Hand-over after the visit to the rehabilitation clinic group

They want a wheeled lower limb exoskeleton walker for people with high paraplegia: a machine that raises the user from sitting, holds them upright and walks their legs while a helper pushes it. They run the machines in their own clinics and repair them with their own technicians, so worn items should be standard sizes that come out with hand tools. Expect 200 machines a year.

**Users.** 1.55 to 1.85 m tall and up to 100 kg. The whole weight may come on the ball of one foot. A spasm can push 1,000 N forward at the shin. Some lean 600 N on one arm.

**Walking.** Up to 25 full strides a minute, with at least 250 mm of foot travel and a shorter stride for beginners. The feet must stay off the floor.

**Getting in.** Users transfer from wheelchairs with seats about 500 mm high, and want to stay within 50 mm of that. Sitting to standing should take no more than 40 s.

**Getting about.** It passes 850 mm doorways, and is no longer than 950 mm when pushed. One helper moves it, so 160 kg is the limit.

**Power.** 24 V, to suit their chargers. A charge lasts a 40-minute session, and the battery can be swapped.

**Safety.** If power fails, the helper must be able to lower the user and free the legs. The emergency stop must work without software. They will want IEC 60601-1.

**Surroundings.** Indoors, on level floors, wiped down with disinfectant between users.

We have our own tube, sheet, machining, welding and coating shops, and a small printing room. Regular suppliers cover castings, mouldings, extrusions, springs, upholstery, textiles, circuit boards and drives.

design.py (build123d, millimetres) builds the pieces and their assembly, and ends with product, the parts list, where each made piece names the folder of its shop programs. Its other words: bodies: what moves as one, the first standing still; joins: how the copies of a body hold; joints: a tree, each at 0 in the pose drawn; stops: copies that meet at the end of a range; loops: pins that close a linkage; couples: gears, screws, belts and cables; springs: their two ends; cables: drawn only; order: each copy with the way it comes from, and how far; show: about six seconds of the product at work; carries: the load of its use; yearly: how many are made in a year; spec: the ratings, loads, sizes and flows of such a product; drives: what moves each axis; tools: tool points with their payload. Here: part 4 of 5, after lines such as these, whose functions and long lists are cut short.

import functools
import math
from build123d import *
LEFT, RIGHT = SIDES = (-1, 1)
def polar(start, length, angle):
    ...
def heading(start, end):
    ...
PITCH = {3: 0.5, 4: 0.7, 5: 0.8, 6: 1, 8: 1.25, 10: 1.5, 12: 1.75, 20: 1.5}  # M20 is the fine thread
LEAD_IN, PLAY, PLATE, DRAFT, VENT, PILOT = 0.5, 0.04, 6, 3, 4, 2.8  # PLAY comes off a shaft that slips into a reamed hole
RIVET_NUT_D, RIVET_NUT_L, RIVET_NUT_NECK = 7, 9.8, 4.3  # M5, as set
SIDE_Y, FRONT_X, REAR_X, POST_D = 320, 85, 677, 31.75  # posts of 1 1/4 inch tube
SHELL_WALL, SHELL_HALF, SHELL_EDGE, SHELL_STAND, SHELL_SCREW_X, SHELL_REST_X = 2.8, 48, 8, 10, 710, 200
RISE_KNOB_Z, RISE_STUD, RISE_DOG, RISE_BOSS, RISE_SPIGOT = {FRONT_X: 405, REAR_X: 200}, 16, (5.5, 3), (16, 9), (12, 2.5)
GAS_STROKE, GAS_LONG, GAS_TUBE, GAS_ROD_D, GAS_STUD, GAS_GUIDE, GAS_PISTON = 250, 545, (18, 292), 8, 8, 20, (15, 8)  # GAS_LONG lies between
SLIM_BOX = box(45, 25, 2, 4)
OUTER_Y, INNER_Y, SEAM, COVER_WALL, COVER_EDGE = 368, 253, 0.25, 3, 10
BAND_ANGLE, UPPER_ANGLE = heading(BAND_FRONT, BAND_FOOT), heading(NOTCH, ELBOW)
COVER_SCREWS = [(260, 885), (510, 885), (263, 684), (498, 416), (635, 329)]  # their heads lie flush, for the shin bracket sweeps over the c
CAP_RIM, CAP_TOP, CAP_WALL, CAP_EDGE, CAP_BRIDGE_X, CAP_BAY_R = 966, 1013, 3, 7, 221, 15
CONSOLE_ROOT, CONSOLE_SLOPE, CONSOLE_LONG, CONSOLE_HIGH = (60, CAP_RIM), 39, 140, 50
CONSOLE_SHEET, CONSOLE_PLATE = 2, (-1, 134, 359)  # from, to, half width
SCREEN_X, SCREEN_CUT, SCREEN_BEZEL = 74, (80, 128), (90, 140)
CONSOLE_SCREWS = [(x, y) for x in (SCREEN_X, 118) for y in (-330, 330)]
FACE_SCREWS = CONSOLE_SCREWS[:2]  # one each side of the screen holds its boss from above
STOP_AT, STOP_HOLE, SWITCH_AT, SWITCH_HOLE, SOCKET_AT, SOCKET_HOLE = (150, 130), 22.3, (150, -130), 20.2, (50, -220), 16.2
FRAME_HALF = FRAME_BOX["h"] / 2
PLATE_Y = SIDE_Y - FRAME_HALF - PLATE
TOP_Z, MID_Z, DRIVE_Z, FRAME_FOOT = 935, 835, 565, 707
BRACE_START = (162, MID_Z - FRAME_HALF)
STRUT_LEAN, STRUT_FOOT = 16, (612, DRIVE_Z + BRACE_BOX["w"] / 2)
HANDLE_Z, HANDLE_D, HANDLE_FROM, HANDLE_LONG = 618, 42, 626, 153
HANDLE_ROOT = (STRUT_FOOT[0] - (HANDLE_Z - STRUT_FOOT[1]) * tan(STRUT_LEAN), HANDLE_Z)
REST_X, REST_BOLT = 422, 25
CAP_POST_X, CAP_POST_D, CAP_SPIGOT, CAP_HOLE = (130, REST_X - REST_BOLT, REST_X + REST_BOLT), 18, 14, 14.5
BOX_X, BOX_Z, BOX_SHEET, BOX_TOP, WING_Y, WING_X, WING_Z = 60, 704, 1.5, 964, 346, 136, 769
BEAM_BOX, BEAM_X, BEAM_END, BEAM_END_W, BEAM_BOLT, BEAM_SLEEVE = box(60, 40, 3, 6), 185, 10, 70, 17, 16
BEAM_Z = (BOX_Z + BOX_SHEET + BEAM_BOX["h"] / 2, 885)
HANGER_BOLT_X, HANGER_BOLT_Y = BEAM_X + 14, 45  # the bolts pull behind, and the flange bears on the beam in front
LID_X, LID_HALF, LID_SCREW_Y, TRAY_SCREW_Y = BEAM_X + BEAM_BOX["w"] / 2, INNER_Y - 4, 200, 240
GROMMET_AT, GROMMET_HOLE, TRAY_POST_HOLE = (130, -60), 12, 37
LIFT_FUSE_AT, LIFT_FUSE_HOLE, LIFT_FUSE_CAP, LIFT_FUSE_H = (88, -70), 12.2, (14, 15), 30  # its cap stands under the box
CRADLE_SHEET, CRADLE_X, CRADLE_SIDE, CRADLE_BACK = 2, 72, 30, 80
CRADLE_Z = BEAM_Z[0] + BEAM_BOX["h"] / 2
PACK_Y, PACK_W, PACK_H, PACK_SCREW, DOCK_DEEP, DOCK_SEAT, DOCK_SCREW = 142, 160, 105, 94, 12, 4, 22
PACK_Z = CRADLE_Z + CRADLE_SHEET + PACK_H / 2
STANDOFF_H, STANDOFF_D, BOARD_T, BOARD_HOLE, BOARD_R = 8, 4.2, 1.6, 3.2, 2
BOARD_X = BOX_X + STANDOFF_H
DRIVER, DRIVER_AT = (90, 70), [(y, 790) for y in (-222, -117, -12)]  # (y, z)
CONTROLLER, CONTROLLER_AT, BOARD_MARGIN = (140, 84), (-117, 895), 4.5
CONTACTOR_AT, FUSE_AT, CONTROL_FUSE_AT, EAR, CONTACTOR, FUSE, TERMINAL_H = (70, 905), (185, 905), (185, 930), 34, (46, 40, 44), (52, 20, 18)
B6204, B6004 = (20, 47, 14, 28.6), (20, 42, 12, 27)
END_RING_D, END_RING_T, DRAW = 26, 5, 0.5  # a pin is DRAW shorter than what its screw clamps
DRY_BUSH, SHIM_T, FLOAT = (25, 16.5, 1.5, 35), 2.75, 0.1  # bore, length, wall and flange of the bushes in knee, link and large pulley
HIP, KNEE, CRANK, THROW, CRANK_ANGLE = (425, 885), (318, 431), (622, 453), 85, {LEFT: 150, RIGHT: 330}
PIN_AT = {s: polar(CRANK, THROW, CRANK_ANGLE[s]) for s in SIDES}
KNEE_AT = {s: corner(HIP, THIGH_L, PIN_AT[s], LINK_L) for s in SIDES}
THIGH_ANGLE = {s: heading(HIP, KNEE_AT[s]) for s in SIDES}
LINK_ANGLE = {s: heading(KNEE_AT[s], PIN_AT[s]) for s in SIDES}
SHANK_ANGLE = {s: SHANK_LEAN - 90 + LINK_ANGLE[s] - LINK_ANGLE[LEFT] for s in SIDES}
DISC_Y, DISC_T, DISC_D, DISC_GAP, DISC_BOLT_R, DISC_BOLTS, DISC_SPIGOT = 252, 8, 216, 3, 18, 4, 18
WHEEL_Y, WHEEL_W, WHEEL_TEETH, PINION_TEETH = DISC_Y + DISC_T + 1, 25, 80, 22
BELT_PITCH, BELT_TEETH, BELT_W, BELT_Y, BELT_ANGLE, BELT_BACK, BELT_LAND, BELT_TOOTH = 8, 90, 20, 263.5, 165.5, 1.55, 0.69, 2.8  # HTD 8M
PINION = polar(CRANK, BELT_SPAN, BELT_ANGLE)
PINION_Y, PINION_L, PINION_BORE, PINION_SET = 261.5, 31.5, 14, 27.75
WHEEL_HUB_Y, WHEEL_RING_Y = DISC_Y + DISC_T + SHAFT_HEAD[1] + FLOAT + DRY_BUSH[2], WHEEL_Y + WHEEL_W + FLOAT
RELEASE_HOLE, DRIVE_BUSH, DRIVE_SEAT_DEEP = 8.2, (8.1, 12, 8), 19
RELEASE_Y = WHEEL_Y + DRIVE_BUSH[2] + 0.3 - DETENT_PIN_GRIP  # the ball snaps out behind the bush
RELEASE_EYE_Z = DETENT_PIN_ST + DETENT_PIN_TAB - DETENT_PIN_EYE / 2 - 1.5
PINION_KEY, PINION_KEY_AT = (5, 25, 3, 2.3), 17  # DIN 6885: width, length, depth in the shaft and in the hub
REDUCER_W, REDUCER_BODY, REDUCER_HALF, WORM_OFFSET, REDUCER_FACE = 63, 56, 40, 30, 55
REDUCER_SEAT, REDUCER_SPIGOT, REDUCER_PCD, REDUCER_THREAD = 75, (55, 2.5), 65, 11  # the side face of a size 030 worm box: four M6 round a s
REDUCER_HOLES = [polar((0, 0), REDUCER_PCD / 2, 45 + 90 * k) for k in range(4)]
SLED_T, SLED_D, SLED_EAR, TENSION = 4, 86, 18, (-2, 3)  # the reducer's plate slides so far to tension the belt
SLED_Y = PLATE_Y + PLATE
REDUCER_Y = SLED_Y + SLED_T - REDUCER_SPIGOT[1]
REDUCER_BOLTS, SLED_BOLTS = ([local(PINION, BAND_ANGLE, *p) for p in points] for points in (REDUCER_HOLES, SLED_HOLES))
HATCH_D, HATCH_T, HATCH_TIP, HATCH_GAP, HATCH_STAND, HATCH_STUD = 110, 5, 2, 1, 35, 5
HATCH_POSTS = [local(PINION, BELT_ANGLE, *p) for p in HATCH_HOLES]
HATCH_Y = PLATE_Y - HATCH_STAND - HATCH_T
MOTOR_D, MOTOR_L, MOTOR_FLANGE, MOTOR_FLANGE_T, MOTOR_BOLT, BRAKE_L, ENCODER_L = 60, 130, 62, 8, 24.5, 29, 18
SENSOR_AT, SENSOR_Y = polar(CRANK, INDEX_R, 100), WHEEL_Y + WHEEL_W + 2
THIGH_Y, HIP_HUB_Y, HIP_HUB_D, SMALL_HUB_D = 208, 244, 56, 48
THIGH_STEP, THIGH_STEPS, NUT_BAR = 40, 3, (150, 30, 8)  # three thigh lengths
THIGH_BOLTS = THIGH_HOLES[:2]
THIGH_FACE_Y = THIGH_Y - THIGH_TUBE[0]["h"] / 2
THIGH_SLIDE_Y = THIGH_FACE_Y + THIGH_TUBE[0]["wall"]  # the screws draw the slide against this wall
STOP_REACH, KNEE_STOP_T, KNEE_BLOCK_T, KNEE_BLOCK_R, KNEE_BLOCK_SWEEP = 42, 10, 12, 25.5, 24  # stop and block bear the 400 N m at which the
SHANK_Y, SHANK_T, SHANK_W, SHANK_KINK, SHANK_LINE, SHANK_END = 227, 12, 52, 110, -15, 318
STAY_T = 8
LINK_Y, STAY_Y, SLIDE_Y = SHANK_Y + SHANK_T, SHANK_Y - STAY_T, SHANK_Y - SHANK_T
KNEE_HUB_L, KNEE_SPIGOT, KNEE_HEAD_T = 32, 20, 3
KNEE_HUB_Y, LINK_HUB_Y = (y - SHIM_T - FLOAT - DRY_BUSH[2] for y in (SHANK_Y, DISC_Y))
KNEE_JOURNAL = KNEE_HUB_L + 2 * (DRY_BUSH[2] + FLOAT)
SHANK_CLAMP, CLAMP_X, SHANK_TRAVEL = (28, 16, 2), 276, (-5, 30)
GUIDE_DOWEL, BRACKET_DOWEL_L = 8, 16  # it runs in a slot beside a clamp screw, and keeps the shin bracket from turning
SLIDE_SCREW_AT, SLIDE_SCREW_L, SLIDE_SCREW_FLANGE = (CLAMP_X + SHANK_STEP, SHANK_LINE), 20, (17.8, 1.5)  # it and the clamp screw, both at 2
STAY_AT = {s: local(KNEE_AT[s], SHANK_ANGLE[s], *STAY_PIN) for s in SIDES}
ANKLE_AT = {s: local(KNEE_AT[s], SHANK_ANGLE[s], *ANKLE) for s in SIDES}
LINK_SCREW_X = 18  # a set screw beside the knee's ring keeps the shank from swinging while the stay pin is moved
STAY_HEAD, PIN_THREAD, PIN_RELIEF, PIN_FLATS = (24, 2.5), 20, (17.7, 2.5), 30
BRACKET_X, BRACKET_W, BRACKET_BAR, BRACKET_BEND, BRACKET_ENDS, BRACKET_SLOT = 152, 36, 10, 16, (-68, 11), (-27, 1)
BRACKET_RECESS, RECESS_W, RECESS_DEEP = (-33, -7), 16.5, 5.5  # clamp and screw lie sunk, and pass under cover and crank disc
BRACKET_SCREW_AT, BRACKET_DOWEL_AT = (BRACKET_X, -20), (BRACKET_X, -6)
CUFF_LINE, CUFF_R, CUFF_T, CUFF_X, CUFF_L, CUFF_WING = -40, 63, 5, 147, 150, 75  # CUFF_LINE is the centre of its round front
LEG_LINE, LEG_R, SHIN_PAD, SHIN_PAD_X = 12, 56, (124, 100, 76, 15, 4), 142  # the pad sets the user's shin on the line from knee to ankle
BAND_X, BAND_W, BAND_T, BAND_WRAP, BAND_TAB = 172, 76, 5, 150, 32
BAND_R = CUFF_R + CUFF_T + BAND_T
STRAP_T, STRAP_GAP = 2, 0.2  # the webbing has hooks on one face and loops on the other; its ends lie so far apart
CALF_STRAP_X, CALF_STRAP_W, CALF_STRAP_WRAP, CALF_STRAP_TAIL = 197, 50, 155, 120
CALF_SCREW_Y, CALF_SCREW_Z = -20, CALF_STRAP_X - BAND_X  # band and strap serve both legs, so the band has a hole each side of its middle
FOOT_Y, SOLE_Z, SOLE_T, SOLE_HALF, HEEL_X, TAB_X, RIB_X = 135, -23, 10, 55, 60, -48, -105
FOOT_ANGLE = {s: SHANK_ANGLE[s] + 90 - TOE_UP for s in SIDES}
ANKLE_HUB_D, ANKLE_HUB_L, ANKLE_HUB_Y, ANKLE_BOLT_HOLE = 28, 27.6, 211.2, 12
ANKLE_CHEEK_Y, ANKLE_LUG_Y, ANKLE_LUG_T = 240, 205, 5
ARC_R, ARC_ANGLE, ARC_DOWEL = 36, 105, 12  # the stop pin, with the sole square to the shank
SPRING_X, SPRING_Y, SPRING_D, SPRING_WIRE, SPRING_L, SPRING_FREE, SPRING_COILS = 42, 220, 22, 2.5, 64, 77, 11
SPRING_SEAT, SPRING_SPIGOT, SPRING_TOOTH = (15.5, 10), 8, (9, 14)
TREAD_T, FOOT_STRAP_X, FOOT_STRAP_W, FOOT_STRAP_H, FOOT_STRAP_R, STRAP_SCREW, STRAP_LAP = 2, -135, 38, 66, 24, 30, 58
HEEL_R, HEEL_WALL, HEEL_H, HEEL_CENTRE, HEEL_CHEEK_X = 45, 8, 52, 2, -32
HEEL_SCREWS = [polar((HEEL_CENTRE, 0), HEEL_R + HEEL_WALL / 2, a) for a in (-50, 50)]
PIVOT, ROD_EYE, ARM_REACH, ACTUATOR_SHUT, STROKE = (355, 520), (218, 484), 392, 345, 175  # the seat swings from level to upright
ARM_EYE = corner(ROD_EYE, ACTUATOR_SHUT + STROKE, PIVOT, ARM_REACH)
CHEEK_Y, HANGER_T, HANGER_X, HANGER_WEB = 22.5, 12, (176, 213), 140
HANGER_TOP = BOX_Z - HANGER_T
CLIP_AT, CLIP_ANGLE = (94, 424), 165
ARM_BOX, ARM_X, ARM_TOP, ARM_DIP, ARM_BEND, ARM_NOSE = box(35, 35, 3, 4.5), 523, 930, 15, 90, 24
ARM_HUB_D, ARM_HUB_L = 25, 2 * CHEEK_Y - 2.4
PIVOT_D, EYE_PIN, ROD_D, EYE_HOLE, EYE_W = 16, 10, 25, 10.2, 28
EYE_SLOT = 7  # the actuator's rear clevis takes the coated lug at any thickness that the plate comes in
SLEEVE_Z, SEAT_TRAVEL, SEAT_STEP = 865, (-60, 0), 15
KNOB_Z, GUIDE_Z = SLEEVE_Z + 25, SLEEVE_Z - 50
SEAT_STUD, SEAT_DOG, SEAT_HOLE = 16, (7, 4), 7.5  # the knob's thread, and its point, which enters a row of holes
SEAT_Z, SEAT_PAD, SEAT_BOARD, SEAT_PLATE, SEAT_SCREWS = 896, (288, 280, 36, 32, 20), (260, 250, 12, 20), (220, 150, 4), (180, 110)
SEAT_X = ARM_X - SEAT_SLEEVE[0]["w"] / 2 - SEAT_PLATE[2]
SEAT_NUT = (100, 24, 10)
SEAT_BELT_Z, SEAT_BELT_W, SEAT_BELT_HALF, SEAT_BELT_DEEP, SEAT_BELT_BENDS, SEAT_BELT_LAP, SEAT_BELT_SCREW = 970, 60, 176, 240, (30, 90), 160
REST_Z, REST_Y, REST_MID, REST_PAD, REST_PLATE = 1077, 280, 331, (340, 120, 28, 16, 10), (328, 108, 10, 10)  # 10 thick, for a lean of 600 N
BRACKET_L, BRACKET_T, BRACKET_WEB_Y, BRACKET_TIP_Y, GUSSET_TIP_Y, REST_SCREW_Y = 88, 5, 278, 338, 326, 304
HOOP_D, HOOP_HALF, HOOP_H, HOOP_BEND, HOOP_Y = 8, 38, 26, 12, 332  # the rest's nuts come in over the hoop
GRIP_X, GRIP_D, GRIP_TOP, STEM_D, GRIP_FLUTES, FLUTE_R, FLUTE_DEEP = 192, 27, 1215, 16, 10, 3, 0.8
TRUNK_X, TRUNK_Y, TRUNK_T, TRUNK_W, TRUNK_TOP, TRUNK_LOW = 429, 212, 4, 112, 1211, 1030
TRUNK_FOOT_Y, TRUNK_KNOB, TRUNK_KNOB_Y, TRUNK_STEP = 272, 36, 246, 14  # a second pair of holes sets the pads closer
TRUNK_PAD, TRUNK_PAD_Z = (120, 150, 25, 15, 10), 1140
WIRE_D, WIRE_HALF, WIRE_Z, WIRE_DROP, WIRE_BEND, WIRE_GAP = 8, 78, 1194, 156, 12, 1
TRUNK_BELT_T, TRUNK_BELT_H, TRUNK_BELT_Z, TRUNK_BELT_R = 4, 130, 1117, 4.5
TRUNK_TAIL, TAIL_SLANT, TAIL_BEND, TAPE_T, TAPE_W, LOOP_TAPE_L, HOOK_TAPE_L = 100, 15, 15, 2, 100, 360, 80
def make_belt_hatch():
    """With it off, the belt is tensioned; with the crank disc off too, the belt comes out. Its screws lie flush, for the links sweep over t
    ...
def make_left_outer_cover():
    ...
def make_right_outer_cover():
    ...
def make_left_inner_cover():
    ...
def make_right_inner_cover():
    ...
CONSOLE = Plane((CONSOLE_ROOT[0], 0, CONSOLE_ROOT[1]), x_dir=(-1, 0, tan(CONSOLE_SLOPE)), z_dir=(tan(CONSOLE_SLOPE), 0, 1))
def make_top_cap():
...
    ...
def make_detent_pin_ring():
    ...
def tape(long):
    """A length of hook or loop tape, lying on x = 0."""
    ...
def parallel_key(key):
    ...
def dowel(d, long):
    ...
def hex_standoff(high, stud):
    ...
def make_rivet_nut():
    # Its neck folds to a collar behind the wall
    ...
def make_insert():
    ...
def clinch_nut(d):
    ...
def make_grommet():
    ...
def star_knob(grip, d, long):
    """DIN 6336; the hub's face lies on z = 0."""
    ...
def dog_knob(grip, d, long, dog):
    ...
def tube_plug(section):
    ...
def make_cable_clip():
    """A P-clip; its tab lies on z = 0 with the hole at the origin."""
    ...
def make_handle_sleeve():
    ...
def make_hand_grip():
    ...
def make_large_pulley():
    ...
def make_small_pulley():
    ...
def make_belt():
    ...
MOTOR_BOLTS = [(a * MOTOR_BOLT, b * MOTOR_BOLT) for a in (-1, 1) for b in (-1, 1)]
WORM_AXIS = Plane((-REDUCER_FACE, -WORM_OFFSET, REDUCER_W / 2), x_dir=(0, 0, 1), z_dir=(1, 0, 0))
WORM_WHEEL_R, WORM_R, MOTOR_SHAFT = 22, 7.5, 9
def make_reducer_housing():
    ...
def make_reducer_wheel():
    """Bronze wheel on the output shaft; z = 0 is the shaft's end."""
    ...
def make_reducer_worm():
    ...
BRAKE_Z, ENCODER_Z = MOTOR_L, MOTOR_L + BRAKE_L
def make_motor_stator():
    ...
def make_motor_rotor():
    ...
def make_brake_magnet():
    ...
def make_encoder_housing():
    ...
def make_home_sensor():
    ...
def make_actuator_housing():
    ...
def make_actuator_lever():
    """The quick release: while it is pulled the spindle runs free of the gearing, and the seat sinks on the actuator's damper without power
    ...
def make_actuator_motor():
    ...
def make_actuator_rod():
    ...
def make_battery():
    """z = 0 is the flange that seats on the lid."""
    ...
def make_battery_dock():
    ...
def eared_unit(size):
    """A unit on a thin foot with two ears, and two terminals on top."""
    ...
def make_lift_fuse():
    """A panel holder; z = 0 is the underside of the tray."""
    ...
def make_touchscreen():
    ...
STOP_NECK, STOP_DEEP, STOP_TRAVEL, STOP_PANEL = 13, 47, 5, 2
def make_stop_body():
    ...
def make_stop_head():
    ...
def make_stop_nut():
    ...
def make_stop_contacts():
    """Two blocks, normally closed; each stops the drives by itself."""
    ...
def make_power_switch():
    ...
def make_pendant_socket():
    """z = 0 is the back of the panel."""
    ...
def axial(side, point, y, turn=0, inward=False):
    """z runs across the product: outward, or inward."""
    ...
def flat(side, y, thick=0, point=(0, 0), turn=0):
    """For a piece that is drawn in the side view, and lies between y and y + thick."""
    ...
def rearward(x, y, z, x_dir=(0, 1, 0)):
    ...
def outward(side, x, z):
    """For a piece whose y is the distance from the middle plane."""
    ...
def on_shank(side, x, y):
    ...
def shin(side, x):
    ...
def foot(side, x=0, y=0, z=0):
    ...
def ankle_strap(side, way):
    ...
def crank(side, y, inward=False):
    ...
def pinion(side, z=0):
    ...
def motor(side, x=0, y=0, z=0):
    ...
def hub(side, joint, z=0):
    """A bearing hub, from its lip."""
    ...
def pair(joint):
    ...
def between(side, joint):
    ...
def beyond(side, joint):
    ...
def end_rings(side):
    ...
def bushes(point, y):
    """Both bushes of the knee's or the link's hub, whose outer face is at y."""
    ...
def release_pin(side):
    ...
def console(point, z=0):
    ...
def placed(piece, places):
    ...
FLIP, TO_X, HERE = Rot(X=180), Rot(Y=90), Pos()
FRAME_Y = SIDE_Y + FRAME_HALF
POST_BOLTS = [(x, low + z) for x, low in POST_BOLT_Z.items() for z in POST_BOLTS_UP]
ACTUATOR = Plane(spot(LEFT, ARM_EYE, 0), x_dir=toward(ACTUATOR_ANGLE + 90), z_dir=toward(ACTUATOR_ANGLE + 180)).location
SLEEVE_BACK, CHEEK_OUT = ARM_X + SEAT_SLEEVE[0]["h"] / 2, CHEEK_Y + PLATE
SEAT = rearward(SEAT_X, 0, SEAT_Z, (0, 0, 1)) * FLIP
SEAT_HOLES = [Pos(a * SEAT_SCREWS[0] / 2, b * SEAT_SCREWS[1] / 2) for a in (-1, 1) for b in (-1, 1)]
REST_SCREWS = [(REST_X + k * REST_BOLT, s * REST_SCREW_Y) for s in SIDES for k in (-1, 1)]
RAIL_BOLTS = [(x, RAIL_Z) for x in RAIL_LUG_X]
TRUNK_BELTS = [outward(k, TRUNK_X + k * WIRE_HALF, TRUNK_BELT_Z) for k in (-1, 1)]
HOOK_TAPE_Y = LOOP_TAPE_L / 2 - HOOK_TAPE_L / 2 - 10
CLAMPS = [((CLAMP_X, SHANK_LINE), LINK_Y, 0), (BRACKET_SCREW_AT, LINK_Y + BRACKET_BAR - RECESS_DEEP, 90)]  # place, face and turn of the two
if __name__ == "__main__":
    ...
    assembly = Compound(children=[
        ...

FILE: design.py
        *placed(make_hip_plate(), [flat(s, PLATE_Y, PLATE) for s in SIDES]),  # Hip plate
        *placed(make_drive_plate(), [flat(s, PLATE_Y, PLATE) for s in SIDES]),  # Drive plate
        *placed(make_front_socket(), [flat(s, SIDE_Y, 0, (FRONT_X, 0), 90) for s in SIDES]),  # Front socket
        *placed(make_rear_socket(), [flat(s, SIDE_Y, 0, (REAR_X, 0), 90) for s in SIDES]),  # Rear socket
        *placed(make_top_tube(), [flat(s, SIDE_Y, 0, (0, TOP_Z)) for s in SIDES]),  # Top tube
        *placed(make_mid_tube(), [flat(s, SIDE_Y, 0, (0, MID_Z)) for s in SIDES]),  # Mid tube
        *placed(make_diagonal_tube(), [flat(s, SIDE_Y, 0, BRACE_START, UPPER_ANGLE) for s in SIDES]),  # Diagonal tube
        *placed(make_drive_tube(), [flat(s, SIDE_Y, 0, (0, DRIVE_Z)) for s in SIDES]),  # Drive tube
        *placed(make_strut(), [flat(s, SIDE_Y, 0, STRUT_FOOT, 90 + STRUT_LEAN) for s in SIDES]),  # Strut
        *placed(make_handle_stub(), [flat(s, SIDE_Y, 0, HANDLE_ROOT) for s in SIDES]),  # Handle stub
        *placed(make_handle_sleeve(), [rearward(HANDLE_FROM, s * SIDE_Y, HANDLE_Z) for s in SIDES]),  # Handle sleeve
        *placed(make_cap_post(), [Pos(x, s * SIDE_Y, TOP_Z + FRAME_HALF) for s in SIDES for x in CAP_POST_X]),  # Cap post
        *placed(washer(8), [axial(s, p, FRAME_Y) for s in SIDES for p in POST_BOLTS]),  # Post washer
        *placed(cap_screw(8, 25), [axial(s, p, FRAME_Y + WASHER[8][2]) for s in SIDES for p in POST_BOLTS]),  # Post bolt
        Pos(BEAM_X, 0, BEAM_Z[0]) * Rot(Z=90) * make_lower_beam(),  # Lower beam-1
        Pos(BEAM_X, 0, BEAM_Z[1]) * Rot(Z=90) * make_upper_beam(),  # Upper beam-1
        *placed(make_beam_sleeve(), [Pos(HANGER_BOLT_X, s * HANGER_BOLT_Y, BOX_Z + BOX_SHEET) for s in SIDES]),  # Beam sleeve
        *placed(make_beam_end(), [flat(s, PLATE_Y - BEAM_END, BEAM_END) for s in SIDES]),  # Beam end
        *placed(make_rivet_nut(), [Pos(BEAM_X, s * TRAY_SCREW_Y, BOX_Z + BOX_SHEET) * FLIP for s in SIDES]),  # Tray rivet nut
        *placed(make_rivet_nut(), [rearward(LID_X, *p) for p in LID_SCREWS]),  # Lid rivet nut
        *placed(cap_screw(8, 16), [axial(s, p, PLATE_Y + PLATE) for s in SIDES for p in BEAM_BOLTS]),  # Beam bolt

        HERE * make_box_tray(),  # Box tray-1
        *placed(button_screw(5, 12), [Pos(BEAM_X, s * TRAY_SCREW_Y, BOX_Z) * FLIP for s in SIDES]),  # Tray screw
        Pos(*GROMMET_AT, BOX_Z - 2) * make_grommet(),  # Grommet-1
        *placed(ring(3, STANDOFF_D, STANDOFF_H), [rearward(BOX_X, *p) for p in STANDOFFS]),  # Board standoff
        *placed(make_driver_board(), [rearward(BOARD_X, *p) for p in DRIVER_AT]),  # Driver board
        rearward(BOARD_X, *CONTROLLER_AT) * make_controller_board(),  # Controller board-1
        rearward(BOARD_X, *CONTACTOR_AT) * eared_unit(CONTACTOR),  # Contactor-1
        rearward(BOARD_X, *FUSE_AT) * eared_unit(FUSE),  # Main fuse-1
        rearward(BOARD_X, *CONTROL_FUSE_AT) * eared_unit(FUSE),  # Control fuse-1
        Pos(*LIFT_FUSE_AT, BOX_Z) * make_lift_fuse(),  # Lift fuse-1
        Pos(*LIFT_FUSE_AT, BOX_Z + BOX_SHEET) * plain_nut(12, 15, 3),  # Lift fuse nut-1
        *placed(button_screw(3, 6), [rearward(BOARD_X + BOARD_T, *p) for p in STANDOFFS]),  # Board screw
        Pos(CRADLE_X, PACK_Y, CRADLE_Z) * make_battery_cradle(),  # Battery cradle-1
        rearward(CRADLE_X + CRADLE_SHEET, PACK_Y, PACK_Z) * make_battery_dock(),  # Battery dock-1
        *placed(clinch_nut(4), [rearward(CRADLE_X, PACK_Y + k * DOCK_SCREW, PACK_Z) * FLIP for k in (-1, 1)]),  # Dock nut
        *placed(cap_screw(4, 10), [rearward(CRADLE_X + CRADLE_SHEET + DOCK_SEAT, PACK_Y + k * DOCK_SCREW, PACK_Z) for k in (-1, 1)]),  # Dock screw
        rearward(LID_X, 0, 0) * make_box_lid(),  # Box lid-1
        *placed(clinch_nut(5), [rearward(LID_X, *p) * FLIP for p in PACK_SCREWS]),  # Clinch nut
        *placed(button_screw(5, 12), [rearward(LID_X + BOX_SHEET, *p) for p in LID_SCREWS]),  # Lid screw
        rearward(LID_X + BOX_SHEET, PACK_Y, PACK_Z) * make_battery(),  # Battery-1
        *placed(star_knob(25, 5, 10), [rearward(LID_X + BOX_SHEET + 4, *p) for p in PACK_SCREWS]),  # Battery knob

        *placed(make_bearing_housing(), [hub(s, "crank") for s in SIDES]),  # Bearing housing
        *placed(cap_screw(6, 12), [axial(s, p, PLATE_Y + PLATE) for s in SIDES for p in HOUSING_BOLTS]),  # Housing screw
        *placed(inner_ring(B6204), pair("crank")),  # Crank bearing inner
        *placed(outer_ring(B6204), pair("crank")),  # Crank bearing outer
        *placed(circlip(B6204), [beyond(s, "crank") for s in SIDES]),  # Crank circlip
        *placed(make_large_spacer(), [between(s, joint) for s in SIDES for joint in ("crank", "hip")]),  # Large spacer
        *placed(make_crankshaft(), [crank(s, DISC_Y + DRAW) for s in SIDES]),  # Crankshaft
        *placed(make_end_ring(), [place for s in SIDES for place in end_rings(s)]),  # End ring
        *placed(flat_screw(8, 20), [at * Pos(Z=END_RING_T) for s in SIDES for at in end_rings(s)[:2]]),  # End screw
        *placed(make_large_pulley(), [crank(s, WHEEL_Y) for s in SIDES]),  # Large pulley
        *placed(flanged_bush(*DRY_BUSH), [crank(s, WHEEL_HUB_Y, inward=True) for s in SIDES]),  # Pulley bush
        *placed(make_pulley_ring(), [crank(s, WHEEL_RING_Y) for s in SIDES]),  # Pulley ring
        *placed(ring(*DRIVE_BUSH), [crank(s, WHEEL_Y) * Pos(p) for s in SIDES for p in STRIDE_HOLES]),  # Drive bush
        *placed(make_crank_disc(), [crank(s, DISC_Y) for s in SIDES]),  # Crank disc
        *placed(flat_screw(6, 16), [crank(s, DISC_Y) * Pos(p) * FLIP for s in SIDES for p in DISC_HOLES]),  # Disc screw
        *placed(make_stride_plug(), [crank(s, DISC_Y) * Pos(STRIDE_HOLES[1]) for s in SIDES]),  # Stride plug
        *placed(make_belt(), [flat(s, BELT_Y, BELT_W, CRANK, BELT_ANGLE) for s in SIDES]),  # Belt
        *placed(make_small_pulley(), [pinion(s) for s in SIDES]),  # Small pulley
        *placed(parallel_key(PINION_KEY), [pinion(s, PINION_KEY_AT) * Pos(X=PINION_BORE / 2 - PINION_KEY[2]) * TO_X for s in SIDES]),  # Pulley key
        *placed(set_screw(5, 8), [pinion(s, PINION_SET) * Pos(X=PINION_BORE / 2 - PINION_KEY[2] + PINION_KEY[0] + 8) * TO_X for s in SIDES]),  # Pulley screw
        *placed(make_reducer_plate(), [flat(s, SLED_Y, SLED_T, PINION, BAND_ANGLE) for s in SIDES]),  # Reducer plate
        *placed(button_screw(6, 12), [axial(s, p, SLED_Y, inward=True) for s in SIDES for p in REDUCER_BOLTS]),  # Reducer face screw
        *placed(make_reducer_housing(), [flat(s, REDUCER_Y, REDUCER_W, PINION, BAND_ANGLE) for s in SIDES]),  # Reducer housing
        *placed(make_reducer_wheel(), [pinion(s, 1) for s in SIDES]),  # Worm wheel
        *placed(make_reducer_worm(), [motor(s) * FLIP for s in SIDES]),  # Worm
        *placed(washer(6), [axial(s, p, PLATE_Y, inward=True) for s in SIDES for p in SLED_BOLTS]),  # Reducer washer
        *placed(cap_screw(6, 12), [axial(s, p, PLATE_Y - WASHER[6][2], inward=True) for s in SIDES for p in SLED_BOLTS]),  # Reducer screw
        *placed(make_motor_stator(), [motor(s) for s in SIDES]),  # Motor stator
        *placed(make_motor_rotor(), [motor(s) for s in SIDES]),  # Motor rotor
        *placed(make_brake_magnet(), [motor(s, z=BRAKE_Z) for s in SIDES]),  # Brake magnet
        *placed(ring(MOTOR_SHAFT, 42, 5), [motor(s, z=BRAKE_Z + 0.1) for s in SIDES]),  # Brake disc
        *placed(make_encoder_housing(), [motor(s, z=ENCODER_Z) for s in SIDES]),  # Encoder housing
        *placed(ring(MOTOR_SHAFT, 28, 4), [motor(s, z=ENCODER_Z + 6) for s in SIDES]),  # Encoder disc
        *placed(cap_screw(4, 16), [motor(s, *p, MOTOR_FLANGE_T) for s in SIDES for p in MOTOR_BOLTS]),  # Motor screw
        *placed(make_home_sensor(), [axial(s, SENSOR_AT, SENSOR_Y) for s in SIDES]),  # Home sensor
        *placed(plain_nut(12, 18, 6), [place for s in SIDES for place in (axial(s, SENSOR_AT, PLATE_Y + PLATE), axial(s, SENSOR_AT, PLATE_Y, inward=True))]),  # Sensor nut

        *placed(make_hip_axle(), [axial(s, HIP, PLATE_Y + PLATE - DRAW, inward=True) for s in SIDES]),  # Hip axle
        *placed(ring(*HEAVY_WASHER), [axial(s, HIP, PLATE_Y + PLATE) for s in SIDES]),  # Axle washer
        *placed(cap_screw(12, 30), [axial(s, HIP, PLATE_Y + PLATE + HEAVY_WASHER[2]) for s in SIDES]),  # Axle bolt
        *placed(make_hip_hub(), [hub(s, "hip") for s in SIDES]),  # Hip hub
        *placed(inner_ring(B6004), pair("hip")),  # Hip bearing inner
        *placed(outer_ring(B6004), pair("hip")),  # Hip bearing outer
        *placed(circlip(B6004), [beyond(s, "hip") for s in SIDES]),  # Hip circlip
        *placed(make_thigh_tube(), [axial(s, KNEE_AT[s], THIGH_Y, THIGH_ANGLE[s] + 180, inward=True) for s in SIDES]),  # Thigh tube
        *placed(make_thigh_neck(), [flat(s, THIGH_SLIDE_Y + SLIM_BOX["h"] / 2, 0, KNEE_AT[s], THIGH_ANGLE[s] + 180) for s in SIDES]),  # Thigh neck
        *placed(make_thigh_slide(), [axial(s, HIP, THIGH_SLIDE_Y + SLIM_BOX["h"] / 2, THIGH_ANGLE[s], inward=True) for s in SIDES]),  # Thigh slide
        *placed(make_thigh_nut_bar(), [flat(s, THIGH_SLIDE_Y + SLIM_BOX["wall"], NUT_BAR[2], HIP, THIGH_ANGLE[s]) for s in SIDES]),  # Thigh nut bar
        *placed(button_screw(8, 12), [axial(s, polar(HIP, x, THIGH_ANGLE[s]), THIGH_FACE_Y, inward=True) for s in SIDES for x in THIGH_BOLTS]),  # Thigh bolt
        *placed(make_knee_hub(), [axial(s, KNEE_AT[s], KNEE_HUB_Y, inward=True) for s in SIDES]),  # Knee hub
        *placed(make_knee_stop(), [flat(s, KNEE_HUB_Y - KNEE_STOP_T, KNEE_STOP_T, KNEE_AT[s], THIGH_ANGLE[s]) for s in SIDES]),  # Knee stop
        *placed(flanged_bush(*DRY_BUSH), bushes(KNEE_AT, KNEE_HUB_Y)),  # Knee bush
        *placed(make_knee_pin(), [axial(s, KNEE_AT[s], SHANK_Y - SHIM_T - KNEE_JOURNAL - KNEE_HEAD_T) for s in SIDES]),  # Knee pin
        *placed(flat_screw(8, 20), [end_rings(s)[2] * Pos(Z=END_RING_T) for s in SIDES]),  # Knee screw
        *placed(make_thrust_washer(), [axial(s, KNEE_AT[s], SHANK_Y - SHIM_T) for s in SIDES]),  # Knee shim
        *placed(make_shank(), [flat(s, SHANK_Y, SHANK_T, KNEE_AT[s], SHANK_ANGLE[s]) for s in SIDES]),  # Shank
        *placed(make_knee_block(), [flat(s, SHANK_Y - KNEE_BLOCK_T, KNEE_BLOCK_T, KNEE_AT[s], SHANK_ANGLE[s]) for s in SIDES]),  # Knee block
        *placed(make_knee_link(), [flat(s, LINK_Y, PLATE, KNEE_AT[s], LINK_ANGLE[s]) for s in SIDES]),  # Knee link
        *placed(set_screw(5, PLATE), [axial(s, polar(KNEE_AT[s], LINK_SCREW_X, LINK_ANGLE[s]), LINK_Y + PLATE) for s in SIDES]),  # Link screw
        *placed(make_link_stay(), [flat(s, STAY_Y, STAY_T, STAY_AT[s], heading(STAY_AT[s], PIN_AT[s])) for s in SIDES]),  # Link stay
        *placed(make_stay_pin(), [axial(s, STAY_AT[s], LINK_Y + STAY_HEAD[1], inward=True) for s in SIDES]),  # Stay pin
        *placed(flat_screw(8, 16), [end_rings(s)[-1] * Pos(Z=END_RING_T) for s in SIDES]),  # Stay screw
        *placed(make_knee_hub(), [axial(s, PIN_AT[s], LINK_HUB_Y, inward=True) for s in SIDES]),  # Link hub
        *placed(flanged_bush(*DRY_BUSH), bushes(PIN_AT, LINK_HUB_Y)),  # Link bush
        *placed(make_thrust_washer(), [axial(s, PIN_AT[s], DISC_Y - SHIM_T) for s in SIDES]),  # Crank shim
        *placed(make_crank_pin(), [axial(s, PIN_AT[s], RELEASE_Y) for s in SIDES]),  # Crank pin
        *placed(make_detent_pin_pin(), [release_pin(s) for s in SIDES]),  # Release pin
        *placed(make_detent_pin_ring(), [release_pin(s) * Pos(Z=RELEASE_EYE_Z) * Rot(X=-90) * Pos(Z=-RELEASE_EYE_Z) for s in SIDES]),  # Release ring
        *placed(make_shank_slide(), [flat(s, SLIDE_Y, SHANK_T, KNEE_AT[s], SHANK_ANGLE[s]) for s in SIDES]),  # Shank slide
        *placed(make_slide_screw(), [axial(s, on_shank(s, *SLIDE_SCREW_AT), SLIDE_Y, inward=True) for s in SIDES]),  # Slide screw
        *placed(make_shank_clamp(), [axial(s, on_shank(s, *p), y, SHANK_ANGLE[s] + turn) for s in SIDES for p, y, turn in CLAMPS]),  # Shank clamp
        *placed(button_screw(8, 40), [axial(s, on_shank(s, CLAMP_X, SHANK_LINE), LINK_Y + SHANK_CLAMP[2]) for s in SIDES]),  # Shank screw
        *placed(washer(8), [axial(s, on_shank(s, CLAMP_X, SHANK_LINE), SLIDE_Y, inward=True) for s in SIDES]),  # Shank washer
        *placed(lock_nut(8), [axial(s, on_shank(s, CLAMP_X, SHANK_LINE), SLIDE_Y - WASHER[8][2], inward=True) for s in SIDES]),  # Shank nut
        *placed(make_shin_bracket(), [shin(s, BRACKET_X) for s in SIDES]),  # Shin bracket

        *placed(button_screw(8, 16), [axial(s, on_shank(s, *BRACKET_SCREW_AT), LINK_Y + BRACKET_BAR - RECESS_DEEP + SHANK_CLAMP[2]) for s in SIDES]),  # Bracket screw
        *placed(dowel(GUIDE_DOWEL, BRACKET_DOWEL_L), [axial(s, on_shank(s, *BRACKET_DOWEL_AT), SHANK_Y) for s in SIDES]),  # Bracket dowel
        *placed(make_shin_band(), [shin(s, BAND_X) for s in SIDES]),  # Shin band
        *placed(button_screw(5, 6), [axial(s, on_shank(s, CALF_STRAP_X, CALF_SCREW_Y), FOOT_Y + BAND_R + STRAP_T) for s in SIDES]),  # Band screw
        *placed(make_shin_cuff(), [shin(s, CUFF_X) for s in SIDES]),  # Shin cuff
        *placed(make_shin_pad(), [shin(s, SHIN_PAD_X) * Pos(X=-CUFF_R) * TO_X for s in SIDES]),  # Shin pad
        *placed(make_calf_strap(), [shin(s, CALF_STRAP_X) for s in SIDES]),  # Calf strap
        *placed(make_ankle_hub(), [axial(s, ANKLE_AT[s], ANKLE_HUB_Y) for s in SIDES]),  # Ankle hub
        *placed(flanged_bush(12, 12), [place for s in SIDES for place in (axial(s, ANKLE_AT[s], ANKLE_HUB_Y, inward=True), axial(s, ANKLE_AT[s], ANKLE_HUB_Y + ANKLE_HUB_L))]),  # Ankle bush
        *placed(dowel(ARC_DOWEL, 24), [axial(s, on_shank(s, *ARC_DOWEL_AT), SHANK_Y, inward=True) for s in SIDES]),  # Ankle dowel
        foot(LEFT) * make_left_footplate(),  # Left footplate-1
        foot(RIGHT) * make_right_footplate(),  # Right footplate-1
        *placed(make_ankle_lug(), [flat(s, ANKLE_LUG_Y, ANKLE_LUG_T, ANKLE_AT[s], FOOT_ANGLE[s]) for s in SIDES]),  # Ankle lug
        *placed(make_ankle_cheek(), [flat(s, ANKLE_CHEEK_Y, ANKLE_LUG_T, ANKLE_AT[s], FOOT_ANGLE[s]) for s in SIDES]),  # Ankle cheek
        *placed(shoulder_screw(12, 40), [axial(s, ANKLE_AT[s], ANKLE_LUG_Y) for s in SIDES]),  # Ankle bolt
        *placed(washer(10), [axial(s, ANKLE_AT[s], ANKLE_LUG_Y, inward=True) for s in SIDES]),  # Ankle washer
        *placed(lock_nut(10), [axial(s, ANKLE_AT[s], ANKLE_LUG_Y - WASHER[10][2], inward=True) for s in SIDES]),  # Ankle nut
        *placed(make_ankle_spring(), [foot(s, SPRING_X, s * (SPRING_Y - FOOT_Y), SOLE_Z) for s in SIDES]),  # Ankle spring
        *placed(make_spring_seat(), [foot(s, SPRING_X, s * (SPRING_Y - FOOT_Y), SOLE_Z + SPRING_SEAT[1]) * FLIP for s in SIDES]),  # Spring seat
        *placed(make_tread(), [foot(s, z=SOLE_Z) for s in SIDES]),  # Tread
        *placed(make_heel_cup(), [foot(s, z=SOLE_Z) for s in SIDES]),  # Heel cup
        *placed(tapping_screw(3.9, 19), [foot(s, *p, SOLE_Z - SOLE_T) * FLIP for s in SIDES for p in HEEL_SCREWS]),  # Heel screw
        *placed(make_foot_strap(), [foot(s) * rearward(FOOT_STRAP_X, 0, SOLE_Z - SOLE_T) for s in SIDES]),  # Foot strap
        *placed(button_screw(4, 8), [foot(s, FOOT_STRAP_X, k * STRAP_SCREW, SOLE_Z - SOLE_T - STRAP_T) * FLIP for s in SIDES for k in (-1, 1)]),  # Strap screw
        *placed(make_ankle_strap(), [ankle_strap(s, way) for s in SIDES for way in (-1, 1)]),  # Ankle strap
        *placed(tapping_screw(3.9, 9.5), [ankle_strap(s, way) * Pos(X=HEEL_R + HEEL_WALL + STRAP_T) * TO_X for s in SIDES for way in (-1, 1)]),  # Ankle strap screw

        *placed(make_lift_cheek(), [flat(s, CHEEK_Y, PLATE) for s in SIDES]),  # Lift cheek
        Pos(BEAM_X, 0, HANGER_TOP) * make_hanger_flange(),  # Hanger flange-1
        *placed(make_hanger_web(), [rearward(x, 0, HANGER_TOP) for x in (HANGER_X[0], HANGER_X[1] - PLATE)]),  # Hanger web
        *placed(cap_screw(8, 65), [Pos(HANGER_BOLT_X, s * HANGER_BOLT_Y, HANGER_TOP) * FLIP for s in SIDES]),  # Hanger bolt
        *placed(lock_nut(8), [Pos(HANGER_BOLT_X, s * HANGER_BOLT_Y, CRADLE_Z) for s in SIDES]),  # Hanger nut
        *placed(cap_screw(8, 70), [axial(LEFT, p, CHEEK_OUT) for p in RAIL_BOLTS]),  # Rail bolt
        *placed(lock_nut(8), [axial(RIGHT, p, CHEEK_OUT) for p in RAIL_BOLTS]),  # Rail nut
        axial(LEFT, CLIP_AT, CHEEK_OUT, CLIP_ANGLE) * make_cable_clip(),  # Cable clip-1
        axial(LEFT, CLIP_AT, CHEEK_OUT + 2) * button_screw(5, 16),  # Clip screw-1
        axial(LEFT, CLIP_AT, CHEEK_Y, inward=True) * lock_nut(5),  # Clip nut-1
        flat(LEFT, 0) * make_seat_arm(),  # Seat arm-1
        axial(LEFT, PIVOT, -ARM_HUB_L / 2) * make_arm_hub(),  # Arm hub-1
        flat(LEFT, -PLATE / 2) * make_arm_lug(),  # Arm lug-1
        Pos(ARM_X, 0, ARM_TOP) * tube_plug(ARM_BOX),  # Arm plug-1
        *placed(flanged_bush(16, 17), [axial(s, PIVOT, ARM_HUB_L / 2) for s in SIDES]),  # Pivot bush
        axial(LEFT, PIVOT, -CHEEK_OUT) * shoulder_screw(16, 60),  # Pivot bolt-1
        axial(LEFT, PIVOT, CHEEK_OUT) * washer(16),  # Pivot head washer-1
        axial(RIGHT, PIVOT, CHEEK_OUT) * washer(12),  # Pivot washer-1
        axial(RIGHT, PIVOT, CHEEK_OUT + WASHER[12][2]) * lock_nut(12),  # Pivot nut-1
        ACTUATOR * make_actuator_housing(),  # Actuator housing-1
        ACTUATOR * make_actuator_motor(),  # Actuator motor-1
        ACTUATOR * make_actuator_lever(),  # Actuator lever-1
        ACTUATOR * Pos(Z=STROKE) * make_actuator_rod(),  # Actuator rod-1
        axial(LEFT, ARM_EYE, -EYE_W / 2) * shoulder_screw(10, 30),  # Rear eye bolt-1
        axial(LEFT, ROD_EYE, CHEEK_OUT + WASHER[10][2] - 60) * shoulder_screw(10, 60),  # Rod eye bolt-1
        *placed(washer(10), [axial(LEFT, ARM_EYE, EYE_W / 2), axial(LEFT, ROD_EYE, CHEEK_OUT)]),  # Eye head washer
        *placed(washer(8), [axial(RIGHT, p, y) for p, y in ((ARM_EYE, EYE_W / 2), (ROD_EYE, 60 - CHEEK_OUT - WASHER[10][2]))]),  # Eye washer
        *placed(lock_nut(8), [axial(RIGHT, p, y + WASHER[8][2]) for p, y in ((ARM_EYE, EYE_W / 2), (ROD_EYE, 60 - CHEEK_OUT - WASHER[10][2]))]),  # Eye nut
        *placed(make_rod_spacer(), [axial(s, ROD_EYE, CHEEK_Y, inward=True) for s in SIDES]),  # Rod spacer
        rearward(ARM_X, 0, SLEEVE_Z, (0, 0, 1)) * make_seat_sleeve(),  # Seat sleeve-1
        rearward(SLEEVE_BACK, 0, SLEEVE_Z, (0, 0, 1)) * make_seat_nut(),  # Seat nut-1
        rearward(ARM_X + ARM_BOX["w"] / 2 + SEAT_STUD, 0, KNOB_Z) * dog_knob(50, 10, SEAT_STUD, SEAT_DOG),  # Seat knob-1
        rearward(SLEEVE_BACK + SEAT_NUT[2], 0, GUIDE_Z) * button_screw(6, 16),  # Seat stop screw-1
        SEAT * FLIP * Pos(Z=SEAT_PLATE[2]) * make_seat_plate(),  # Seat plate-1
        SEAT * make_seat_board(),  # Seat board-1
        SEAT * make_seat_pad(),  # Seat pad-1
        *placed(wood_screw(4, 14), [SEAT * FLIP * Pos(Z=SEAT_PLATE[2]) * place for place in SEAT_HOLES]),  # Seat screw
        Pos(SEAT_X + SEAT_PLATE[2], 0, SEAT_BELT_Z) * make_seat_belt(),  # Seat belt-1
        *placed(button_screw(5, 8), [rearward(SEAT_X + SEAT_PLATE[2] + STRAP_T, s * SEAT_BELT_SCREW, SEAT_BELT_Z) for s in SIDES]),  # Belt screw

        axial(LEFT, (0, 0), SIDE_Y + SEAM) * make_left_outer_cover(),  # Left outer cover-1
        axial(RIGHT, (0, 0), SIDE_Y + SEAM) * make_right_outer_cover(),  # Right outer cover-1
        axial(LEFT, (0, 0), SIDE_Y - SEAM, inward=True) * make_left_inner_cover(),  # Left inner cover-1
        axial(RIGHT, (0, 0), SIDE_Y - SEAM, inward=True) * make_right_inner_cover(),  # Right inner cover-1
        *placed(make_cover_boss(), [axial(s, p, PLATE_Y + PLATE) for s in SIDES for p in COVER_SCREWS]),  # Cover boss
        *placed(make_insert(), [axial(s, p, PLATE_Y + PLATE, inward=True) for s in SIDES for p in COVER_SCREWS]),  # Cover insert
        *placed(make_cover_spacer(), [axial(s, p, PLATE_Y, inward=True) for s in SIDES for p in COVER_SCREWS]),  # Cover spacer
        *placed(flat_screw(5, 55), [axial(s, p, INNER_Y, inward=True) for s in SIDES for p in COVER_SCREWS]),  # Cover screw
        *placed(hex_standoff(HATCH_STAND, HATCH_STUD), [axial(s, p, PLATE_Y, inward=True) for s in SIDES for p in HATCH_POSTS]),  # Hatch standoff
        *placed(make_belt_hatch(), [axial(s, PINION, HATCH_Y + HATCH_T, BELT_ANGLE, inward=True) for s in SIDES]),  # Belt hatch
        *placed(flat_screw(5, 12), [axial(s, p, HATCH_Y, inward=True) for s in SIDES for p in HATCH_POSTS]),  # Hatch screw
        HERE * make_top_cap(),  # Top cap-1
        *placed(washer(8), [Pos(CAP_POST_X[0], s * SIDE_Y, CAP_TOP) for s in SIDES]),  # Cap washer
        *placed(button_screw(8, 16), [Pos(CAP_POST_X[0], s * SIDE_Y, CAP_TOP + WASHER[8][2]) for s in SIDES]),  # Cap screw
        CONSOLE.location * make_console_plate(),  # Console plate-1
        *placed(make_console_boss(), [console(p, CONSOLE_SHEET) for p in CONSOLE_SCREWS]),  # Console boss
        *placed(make_insert(), [console(p, CONSOLE_SHEET) * FLIP for p in CONSOLE_SCREWS]),  # Console insert
        *placed(button_screw(5, 10), [console(p) * FLIP for p in CONSOLE_SCREWS]),  # Console screw
        *placed(make_insert(), [console(p, CONSOLE_HIGH - CAP_WALL) for p in FACE_SCREWS]),  # Face insert
        *placed(button_screw(5, 10), [console(p, CONSOLE_HIGH) for p in FACE_SCREWS]),  # Face screw
        console((SCREEN_X, 0), CONSOLE_HIGH) * make_touchscreen(),  # Touchscreen-1
        console(SOCKET_AT, CONSOLE_SHEET) * FLIP * make_pendant_socket(),  # Pendant socket-1
        console(SOCKET_AT) * FLIP * plain_nut(16, 18, 2),  # Socket nut-1
        Pos(*STOP_AT, CAP_TOP) * make_stop_body(),  # Stop button body-1
        Pos(*STOP_AT, CAP_TOP) * make_stop_head(),  # Stop button head-1
        Pos(*STOP_AT, CAP_TOP - CAP_WALL + STOP_PANEL) * make_stop_nut(),  # Stop button nut-1
        Pos(*STOP_AT, CAP_TOP) * make_stop_contacts(),  # Stop button contacts-1
        Pos(*SWITCH_AT, CAP_TOP) * make_power_switch(),  # Power switch-1

        *placed(make_rest_bracket(), [outward(s, REST_X, CAP_TOP) for s in SIDES]),  # Rest bracket
        *placed(make_bracket_gusset(), [outward(s, REST_X, CAP_TOP) * rearward(x, 0, 0) for s in SIDES for x in (-BRACKET_L / 2, BRACKET_L / 2 - BRACKET_T)]),  # Bracket gusset
        *placed(make_belt_hoop(), [flat(s, HOOP_Y, 0, (REST_X, CAP_TOP + BRACKET_T)) for s in SIDES]),  # Belt hoop
        *placed(cap_screw(8, 20), [Pos(x, s * SIDE_Y, CAP_TOP + BRACKET_T) for s in SIDES for x in CAP_POST_X[1:]]),  # Bracket bolt
        Pos(REST_MID, -REST_Y, REST_Z) * make_left_rest_plate(),  # Left rest plate-1
        Pos(REST_MID, REST_Y, REST_Z) * make_right_rest_plate(),  # Right rest plate-1
        *placed(flat_screw(6, 25), [Pos(*p, REST_Z + REST_PLATE[2]) for p in REST_SCREWS]),  # Rest screw
        *placed(lock_nut(6), [Pos(*p, REST_Z - BRACKET_T) * FLIP for p in REST_SCREWS]),  # Rest nut
        *placed(make_rest_pad(), [Pos(REST_MID, s * REST_Y, REST_Z) for s in SIDES]),  # Rest pad
        *placed(make_grip_stem(), [Pos(GRIP_X, s * REST_Y, REST_Z + REST_PLATE[2]) for s in SIDES]),  # Grip stem
        *placed(button_screw(8, 25), [Pos(GRIP_X, s * REST_Y, REST_Z) * FLIP for s in SIDES]),  # Grip screw
        *placed(make_hand_grip(), [Pos(GRIP_X, s * REST_Y, REST_Z + REST_PAD[2]) for s in SIDES]),  # Hand grip
        *placed(make_trunk_plate(), [flat(s, TRUNK_Y, TRUNK_T, (TRUNK_X, (TRUNK_LOW + TRUNK_TOP) / 2)) for s in SIDES]),  # Trunk plate
        *placed(make_trunk_foot(), [outward(s, TRUNK_X, REST_Z - PLATE) for s in SIDES]),  # Trunk foot
        *placed(star_knob(32, 6, 12), [Pos(TRUNK_X + k * TRUNK_KNOB, s * TRUNK_KNOB_Y, REST_Z - PLATE) * FLIP for s in SIDES for k in (-1, 1)]),  # Trunk knob
        *placed(make_belt_wire(), [flat(s, TRUNK_Y - WIRE_D / 2, 0, (TRUNK_X, WIRE_Z)) for s in SIDES]),  # Belt wire
        *placed(make_trunk_pad(), [outward(s, TRUNK_X, TRUNK_PAD_Z) * Pos(Y=TRUNK_Y) * Rot(X=90) for s in SIDES]),  # Trunk pad
        *placed(make_trunk_belt(), TRUNK_BELTS),  # Trunk belt
        *placed(tape(LOOP_TAPE_L), [place * Pos(X=-TRUNK_BELT_R) for place in TRUNK_BELTS]),  # Loop tape
        *placed(tape(HOOK_TAPE_L), [place * Pos(TAPE_T - TRUNK_BELT_R, way * HOOK_TAPE_Y) for place in TRUNK_BELTS for way in (-1, 1)]),  # Hook tape
    ])


# ======== Parts list
STEEL, STRONG_STEEL, SHAFT_STEEL = "mild steel S235", "structural steel S355", "steel C45"
WHITE, SILVER, GREY, BLACK, ZINC = "#f4f4f2 paint", "#bcbdbf paint", "#7c7d7f paint", "#1c1c1d paint", "zinc steel"
MADE = {
    (STEEL, SILVER): "Front post, Rear post, Post plug, Knob boss, Stop ring, Hip plate, Drive plate, Front socket, Rear socket, Top tube, Mid tube, Diagonal tube, Drive tube, Strut, Handle stub, Cap post, "
                     "Lower beam, Upper beam, Beam sleeve, Beam end, Battery cradle",
    (STEEL, WHITE): "Front rail, Rail lug, Collar, Collar cap, Crank disc, Hip hub, Thigh tube, Thigh neck, Thigh slide, Thigh nut bar, Knee hub, Knee stop, Knee block, Shank, Shank slide, Ankle hub, Belt hatch",
    (STEEL, BLACK): "Knee link, Link stay, Link hub, Shank clamp, Left footplate, Right footplate, Ankle lug, Ankle cheek, Spring seat, Lift cheek, Hanger flange, Hanger web, Seat arm, Arm hub, Arm lug, Seat sleeve, Seat nut, Seat plate, "
                    "Rest bracket, Bracket gusset, Left rest plate, Right rest plate, Trunk plate, Trunk foot, Belt wire, Grip stem",
    (STEEL, GREY): "Box tray, Box lid, Console plate",
    (STEEL, ZINC): "Base tube, Castor boss, Front column, Rear column, Gas spring seat, Bearing housing, Reducer plate, Large spacer, Rod spacer, End ring, Pulley ring, Belt hoop",
    (STRONG_STEEL, WHITE): "Shin bracket",
    (STRONG_STEEL, BLACK): "Shin band",
    (SHAFT_STEEL, ZINC): "Crankshaft, Crank pin, Hip axle, Knee pin, Stay pin",
    ("spring steel", ZINC): "Ankle spring",
    ("ABS", "#f6f6f4 plastic"): "Base shell, Left outer cover, Right outer cover, Left inner cover, Right inner cover, Top cap, Cover boss, Cover spacer, Console boss",
    ("PA12", "#e4e4e2 plastic"): "Heel cup",
    ("plywood", "birch"): "Seat board",
    ("foam", "#303032 rubber"): "Seat pad, Rest pad, Trunk pad, Shin pad",
    ("rubber", "black rubber"): "Tread",
    ("fabric", "#161616 fabric"): "Shin cuff, Calf strap, Seat belt, Trunk belt",
    ("fabric", "#c9c9c9 fabric"): "Foot strap, Ankle strap",
    ("FR4", "green"): "Driver board, Controller board",
}
STANDARD = {
    "ISO4762 M4x10": "Dock screw", "ISO4762 M6x20": "Collar screw", "ISO4762 M8x16": "Beam bolt", "ISO4762 M8x20": "Bracket bolt", "ISO4762 M8x25": "Post bolt", "ISO4762 M8x65": "Hanger bolt", "ISO4762 M8x70": "Rail bolt",
    "ISO7380 M3x6": "Board screw", "ISO7380 M4x8": "Strap screw", "ISO7380 M5x6": "Band screw", "ISO7380 M5x8": "Belt screw", "ISO7380 M5x10": "Shell screw, Console screw, Face screw", "ISO7380 M5x12": "Tray screw, Lid screw", "ISO7380 M5x16": "Clip screw",
    "ISO10642 M5x55": "Cover screw", "ISO7380 M6x16": "Seat stop screw", "ISO7380 M8x12": "Thigh bolt", "ISO7380 M8x16": "Cap screw", "ISO10642 M5x12": "Hatch screw", "ISO10642 M6x25": "Rest screw",
    # What turns, rocks or shakes has a nylon patch on its thread
    **{f"{size} with locking patch": names for size, names in {
        "ISO4762 M4x16": "Motor screw", "ISO4762 M6x12": "Housing screw, Reducer screw", "ISO7380 M6x12": "Reducer face screw", "ISO4762 M12x30": "Axle bolt", "ISO7380 M8x25": "Grip screw",
        "ISO10642 M8x16": "Stay screw", "ISO10642 M8x20": "End screw", "ISO10642 M6x16": "Disc screw", "ISO4026 M5x8": "Pulley screw", "ISO4026 M5x6": "Link screw"}.items()},
    "ISO4026 M6x6": "Ring screw", "WOOD 4x14": "Seat screw", "TAPPING 3.9x19": "Heel screw", "TAPPING 3.9x9.5": "Ankle strap screw",
    "ISO7040 M5": "Clip nut", "ISO7040 M6": "Rest nut", "ISO7040 M8": "Shank nut, Hanger nut, Rail nut, Eye nut", "ISO7040 M10": "Ankle nut", "ISO7040 M12": "Pivot nut", "ISO4035 M12x1": "Sensor nut",
    "ISO7089 M6": "Reducer washer", "ISO7089 M8": "Eye washer, Cap washer, Post washer, Shank washer", "ISO7089 M10": "Ankle washer, Eye head washer", "ISO7089 M12": "Pivot washer", "ISO7089 M16": "Pivot head washer",
    "ISO2338 8x16": "Bracket dowel",
    "INSERT M5x8": "Cover insert, Console insert, Face insert", "CLINCH M4": "Dock nut", "CLINCH M5": "Clinch nut", "STANDOFF M3x8": "Board standoff",
    "FOOT 20x10": "Shell buffer", "FOOT 28x3": "Nose bumper",
    "BEARING 6204": "Crank bearing inner, Crank bearing outer", "BEARING 6004": "Hip bearing inner, Hip bearing outer",
}


def thread(male, d, start, end, pitch=None):
    return {"male": male, "d": d, "pitch": pitch or PITCH[d], "from": list(start), "to": list(end)}


def stud(d, top, bottom, pitch=None):
    return thread(True, d, (0, 0, top), (0, 0, bottom), pitch)


def unit(name, material, finish, grams, *threads, **words):
    return {"bought": name, "material": material, "finish": finish, "grams": grams, **({"threads": list(threads)} if threads else {}), **words}


CASTOR = "heavy-duty twin-wheel medical castor 65, die-cast body, ball swivel, stem M12 x 20, 125 kg; the rear pair with a total-lock pedal on the stem"
MOTOR = "DC servo motor 24 V 250 W, 3000 rpm, with 1 N m power-off brake and 500-line encoder"
REDUCER = "worm reducer size 030, 30:1, 16 N m, 14 mm keyed shaft, with bearings and lip seals"
LIFTER = f"electric linear actuator 24 V, 6000 N, 5 mm/s, stroke 175, rear clevis slotted {EYE_SLOT}, with end switches, 10 kohm potentiometer and damped quick release"
GAS_SPRING = f"gas spring 8/18, stroke {GAS_STROKE}, {GAS_LONG} long between its M6 studs, 270 N"
DETENT_PIN = "detent pin 8 x 60 with ring, stainless, 30 kN double shear"
FUSE_HOLDER = "panel fuse holder M12 with fuse 5 x 20, 8 A slow"
STOP_BUTTON = "emergency stop button 22 mm, 40 mm head, twist release, 2 NC"
REDUCER_THREADS = [thread(False, 6, (*p, z), (*p, z + way * REDUCER_THREAD)) for p in REDUCER_HOLES for z, way in ((REDUCER_SPIGOT[1], 1), (REDUCER_W - REDUCER_SPIGOT[1], -1))]
REDUCER_THREADS += [thread(False, 4, *[tuple(WORM_AXIS.from_local_coords((*p, z))) for z in (0, MOTOR_FLANGE_T)]) for p in MOTOR_BOLTS]
UNITS = {
    "Castor stem": unit(CASTOR, "steel", ZINC, 44, stud(12, 20, 0)),
    "Castor fork": unit(CASTOR, "aluminium", "#9a9a9c paint", 85),
    "Castor pedal": unit(CASTOR, "steel", GREY, 105),
    "Castor wheels": unit(CASTOR, "pa6", "#dededc plastic", 75),
    "Castor tyre": unit(CASTOR, "tpu", "#68686a rubber", 10),
    **{name: unit(f"steel hexagon spacer M5 x {high}, stud {long} threaded to the shoulder", "steel", ZINC, grams, stud(5, 0, -long), thread(False, 5, (0, 0, high), (0, 0, high - STANDOFF_THREAD)))
       for name, high, long, grams in (("Shell standoff", SHELL_STAND, 10, 4.6), ("Hatch standoff", HATCH_STAND, HATCH_STUD, 15))},
    "Gas spring tube": unit(GAS_SPRING, "steel", BLACK, 200, stud(6, GAS_STUD, 0)),
    "Gas spring rod": unit(GAS_SPRING, "steel", "chrome", 120, stud(6, 0, -GAS_STUD)),
    "Height knob": unit("star knob 32, M8x19 stud with dog point 5.5", "pa6", "grey plastic", 18, stud(8, 0, -RISE_STUD)),
    **dict.fromkeys(("Base rivet nut", "Tray rivet nut", "Lid rivet nut"),
                    unit("rivet nut M5, small countersunk head, for a 3 mm wall, steel", "steel", ZINC, 1.6, thread(False, 5, (0, 0, -RIVET_NUT_NECK), (0, 0, -RIVET_NUT_L)))),
    "Handle sleeve": unit("foam handle grip 42 x 153, closed end, for 25 mm tube", "foam", "#303032 rubber", 30),
    "Hand grip": unit("rubber handle grip 27 x 110, closed end, for 16 mm bar", "rubber", "#303032 rubber", 42),
    "Grommet": unit("rubber grommet for a 12 mm hole, 12 x 8, 1.5 mm panel", "rubber", "black rubber", 0.8, flexible=True),
    "Contactor": unit("DC contactor 24 V coil 4 W, 80 A, normally open", "pa6", "black plastic", 160),
    "Main fuse": unit("bolt-down fuse 50 A 58 V in its holder", "pa6", "black plastic", 35),
    "Control fuse": unit("blade fuse 3 A 58 V in its stud-terminal holder", "pa6", "black plastic", 30),
    "Lift fuse": unit(FUSE_HOLDER, "pa6", "black plastic", 8, stud(12, 12, 0, 1)),
    "Lift fuse nut": unit(FUSE_HOLDER, "pa6", "black plastic", 0.4, thread(False, 12, (0, 0, 0), (0, 0, 3), 1)),
    "Battery": unit("slide-in lithium battery pack 24 V 20 Ah, 40 A continuous and 60 A peak, with protection board and thermistor", "abs", "black plastic", 3300),
    "Battery dock": unit("battery dock connector, 2 poles, 60 A", "pa6", "black plastic", 35),
    "Battery knob": unit("star knob 25, M5x10 stud, DIN 6336", "pa6", "black plastic", 7, stud(5, 0, -10)),
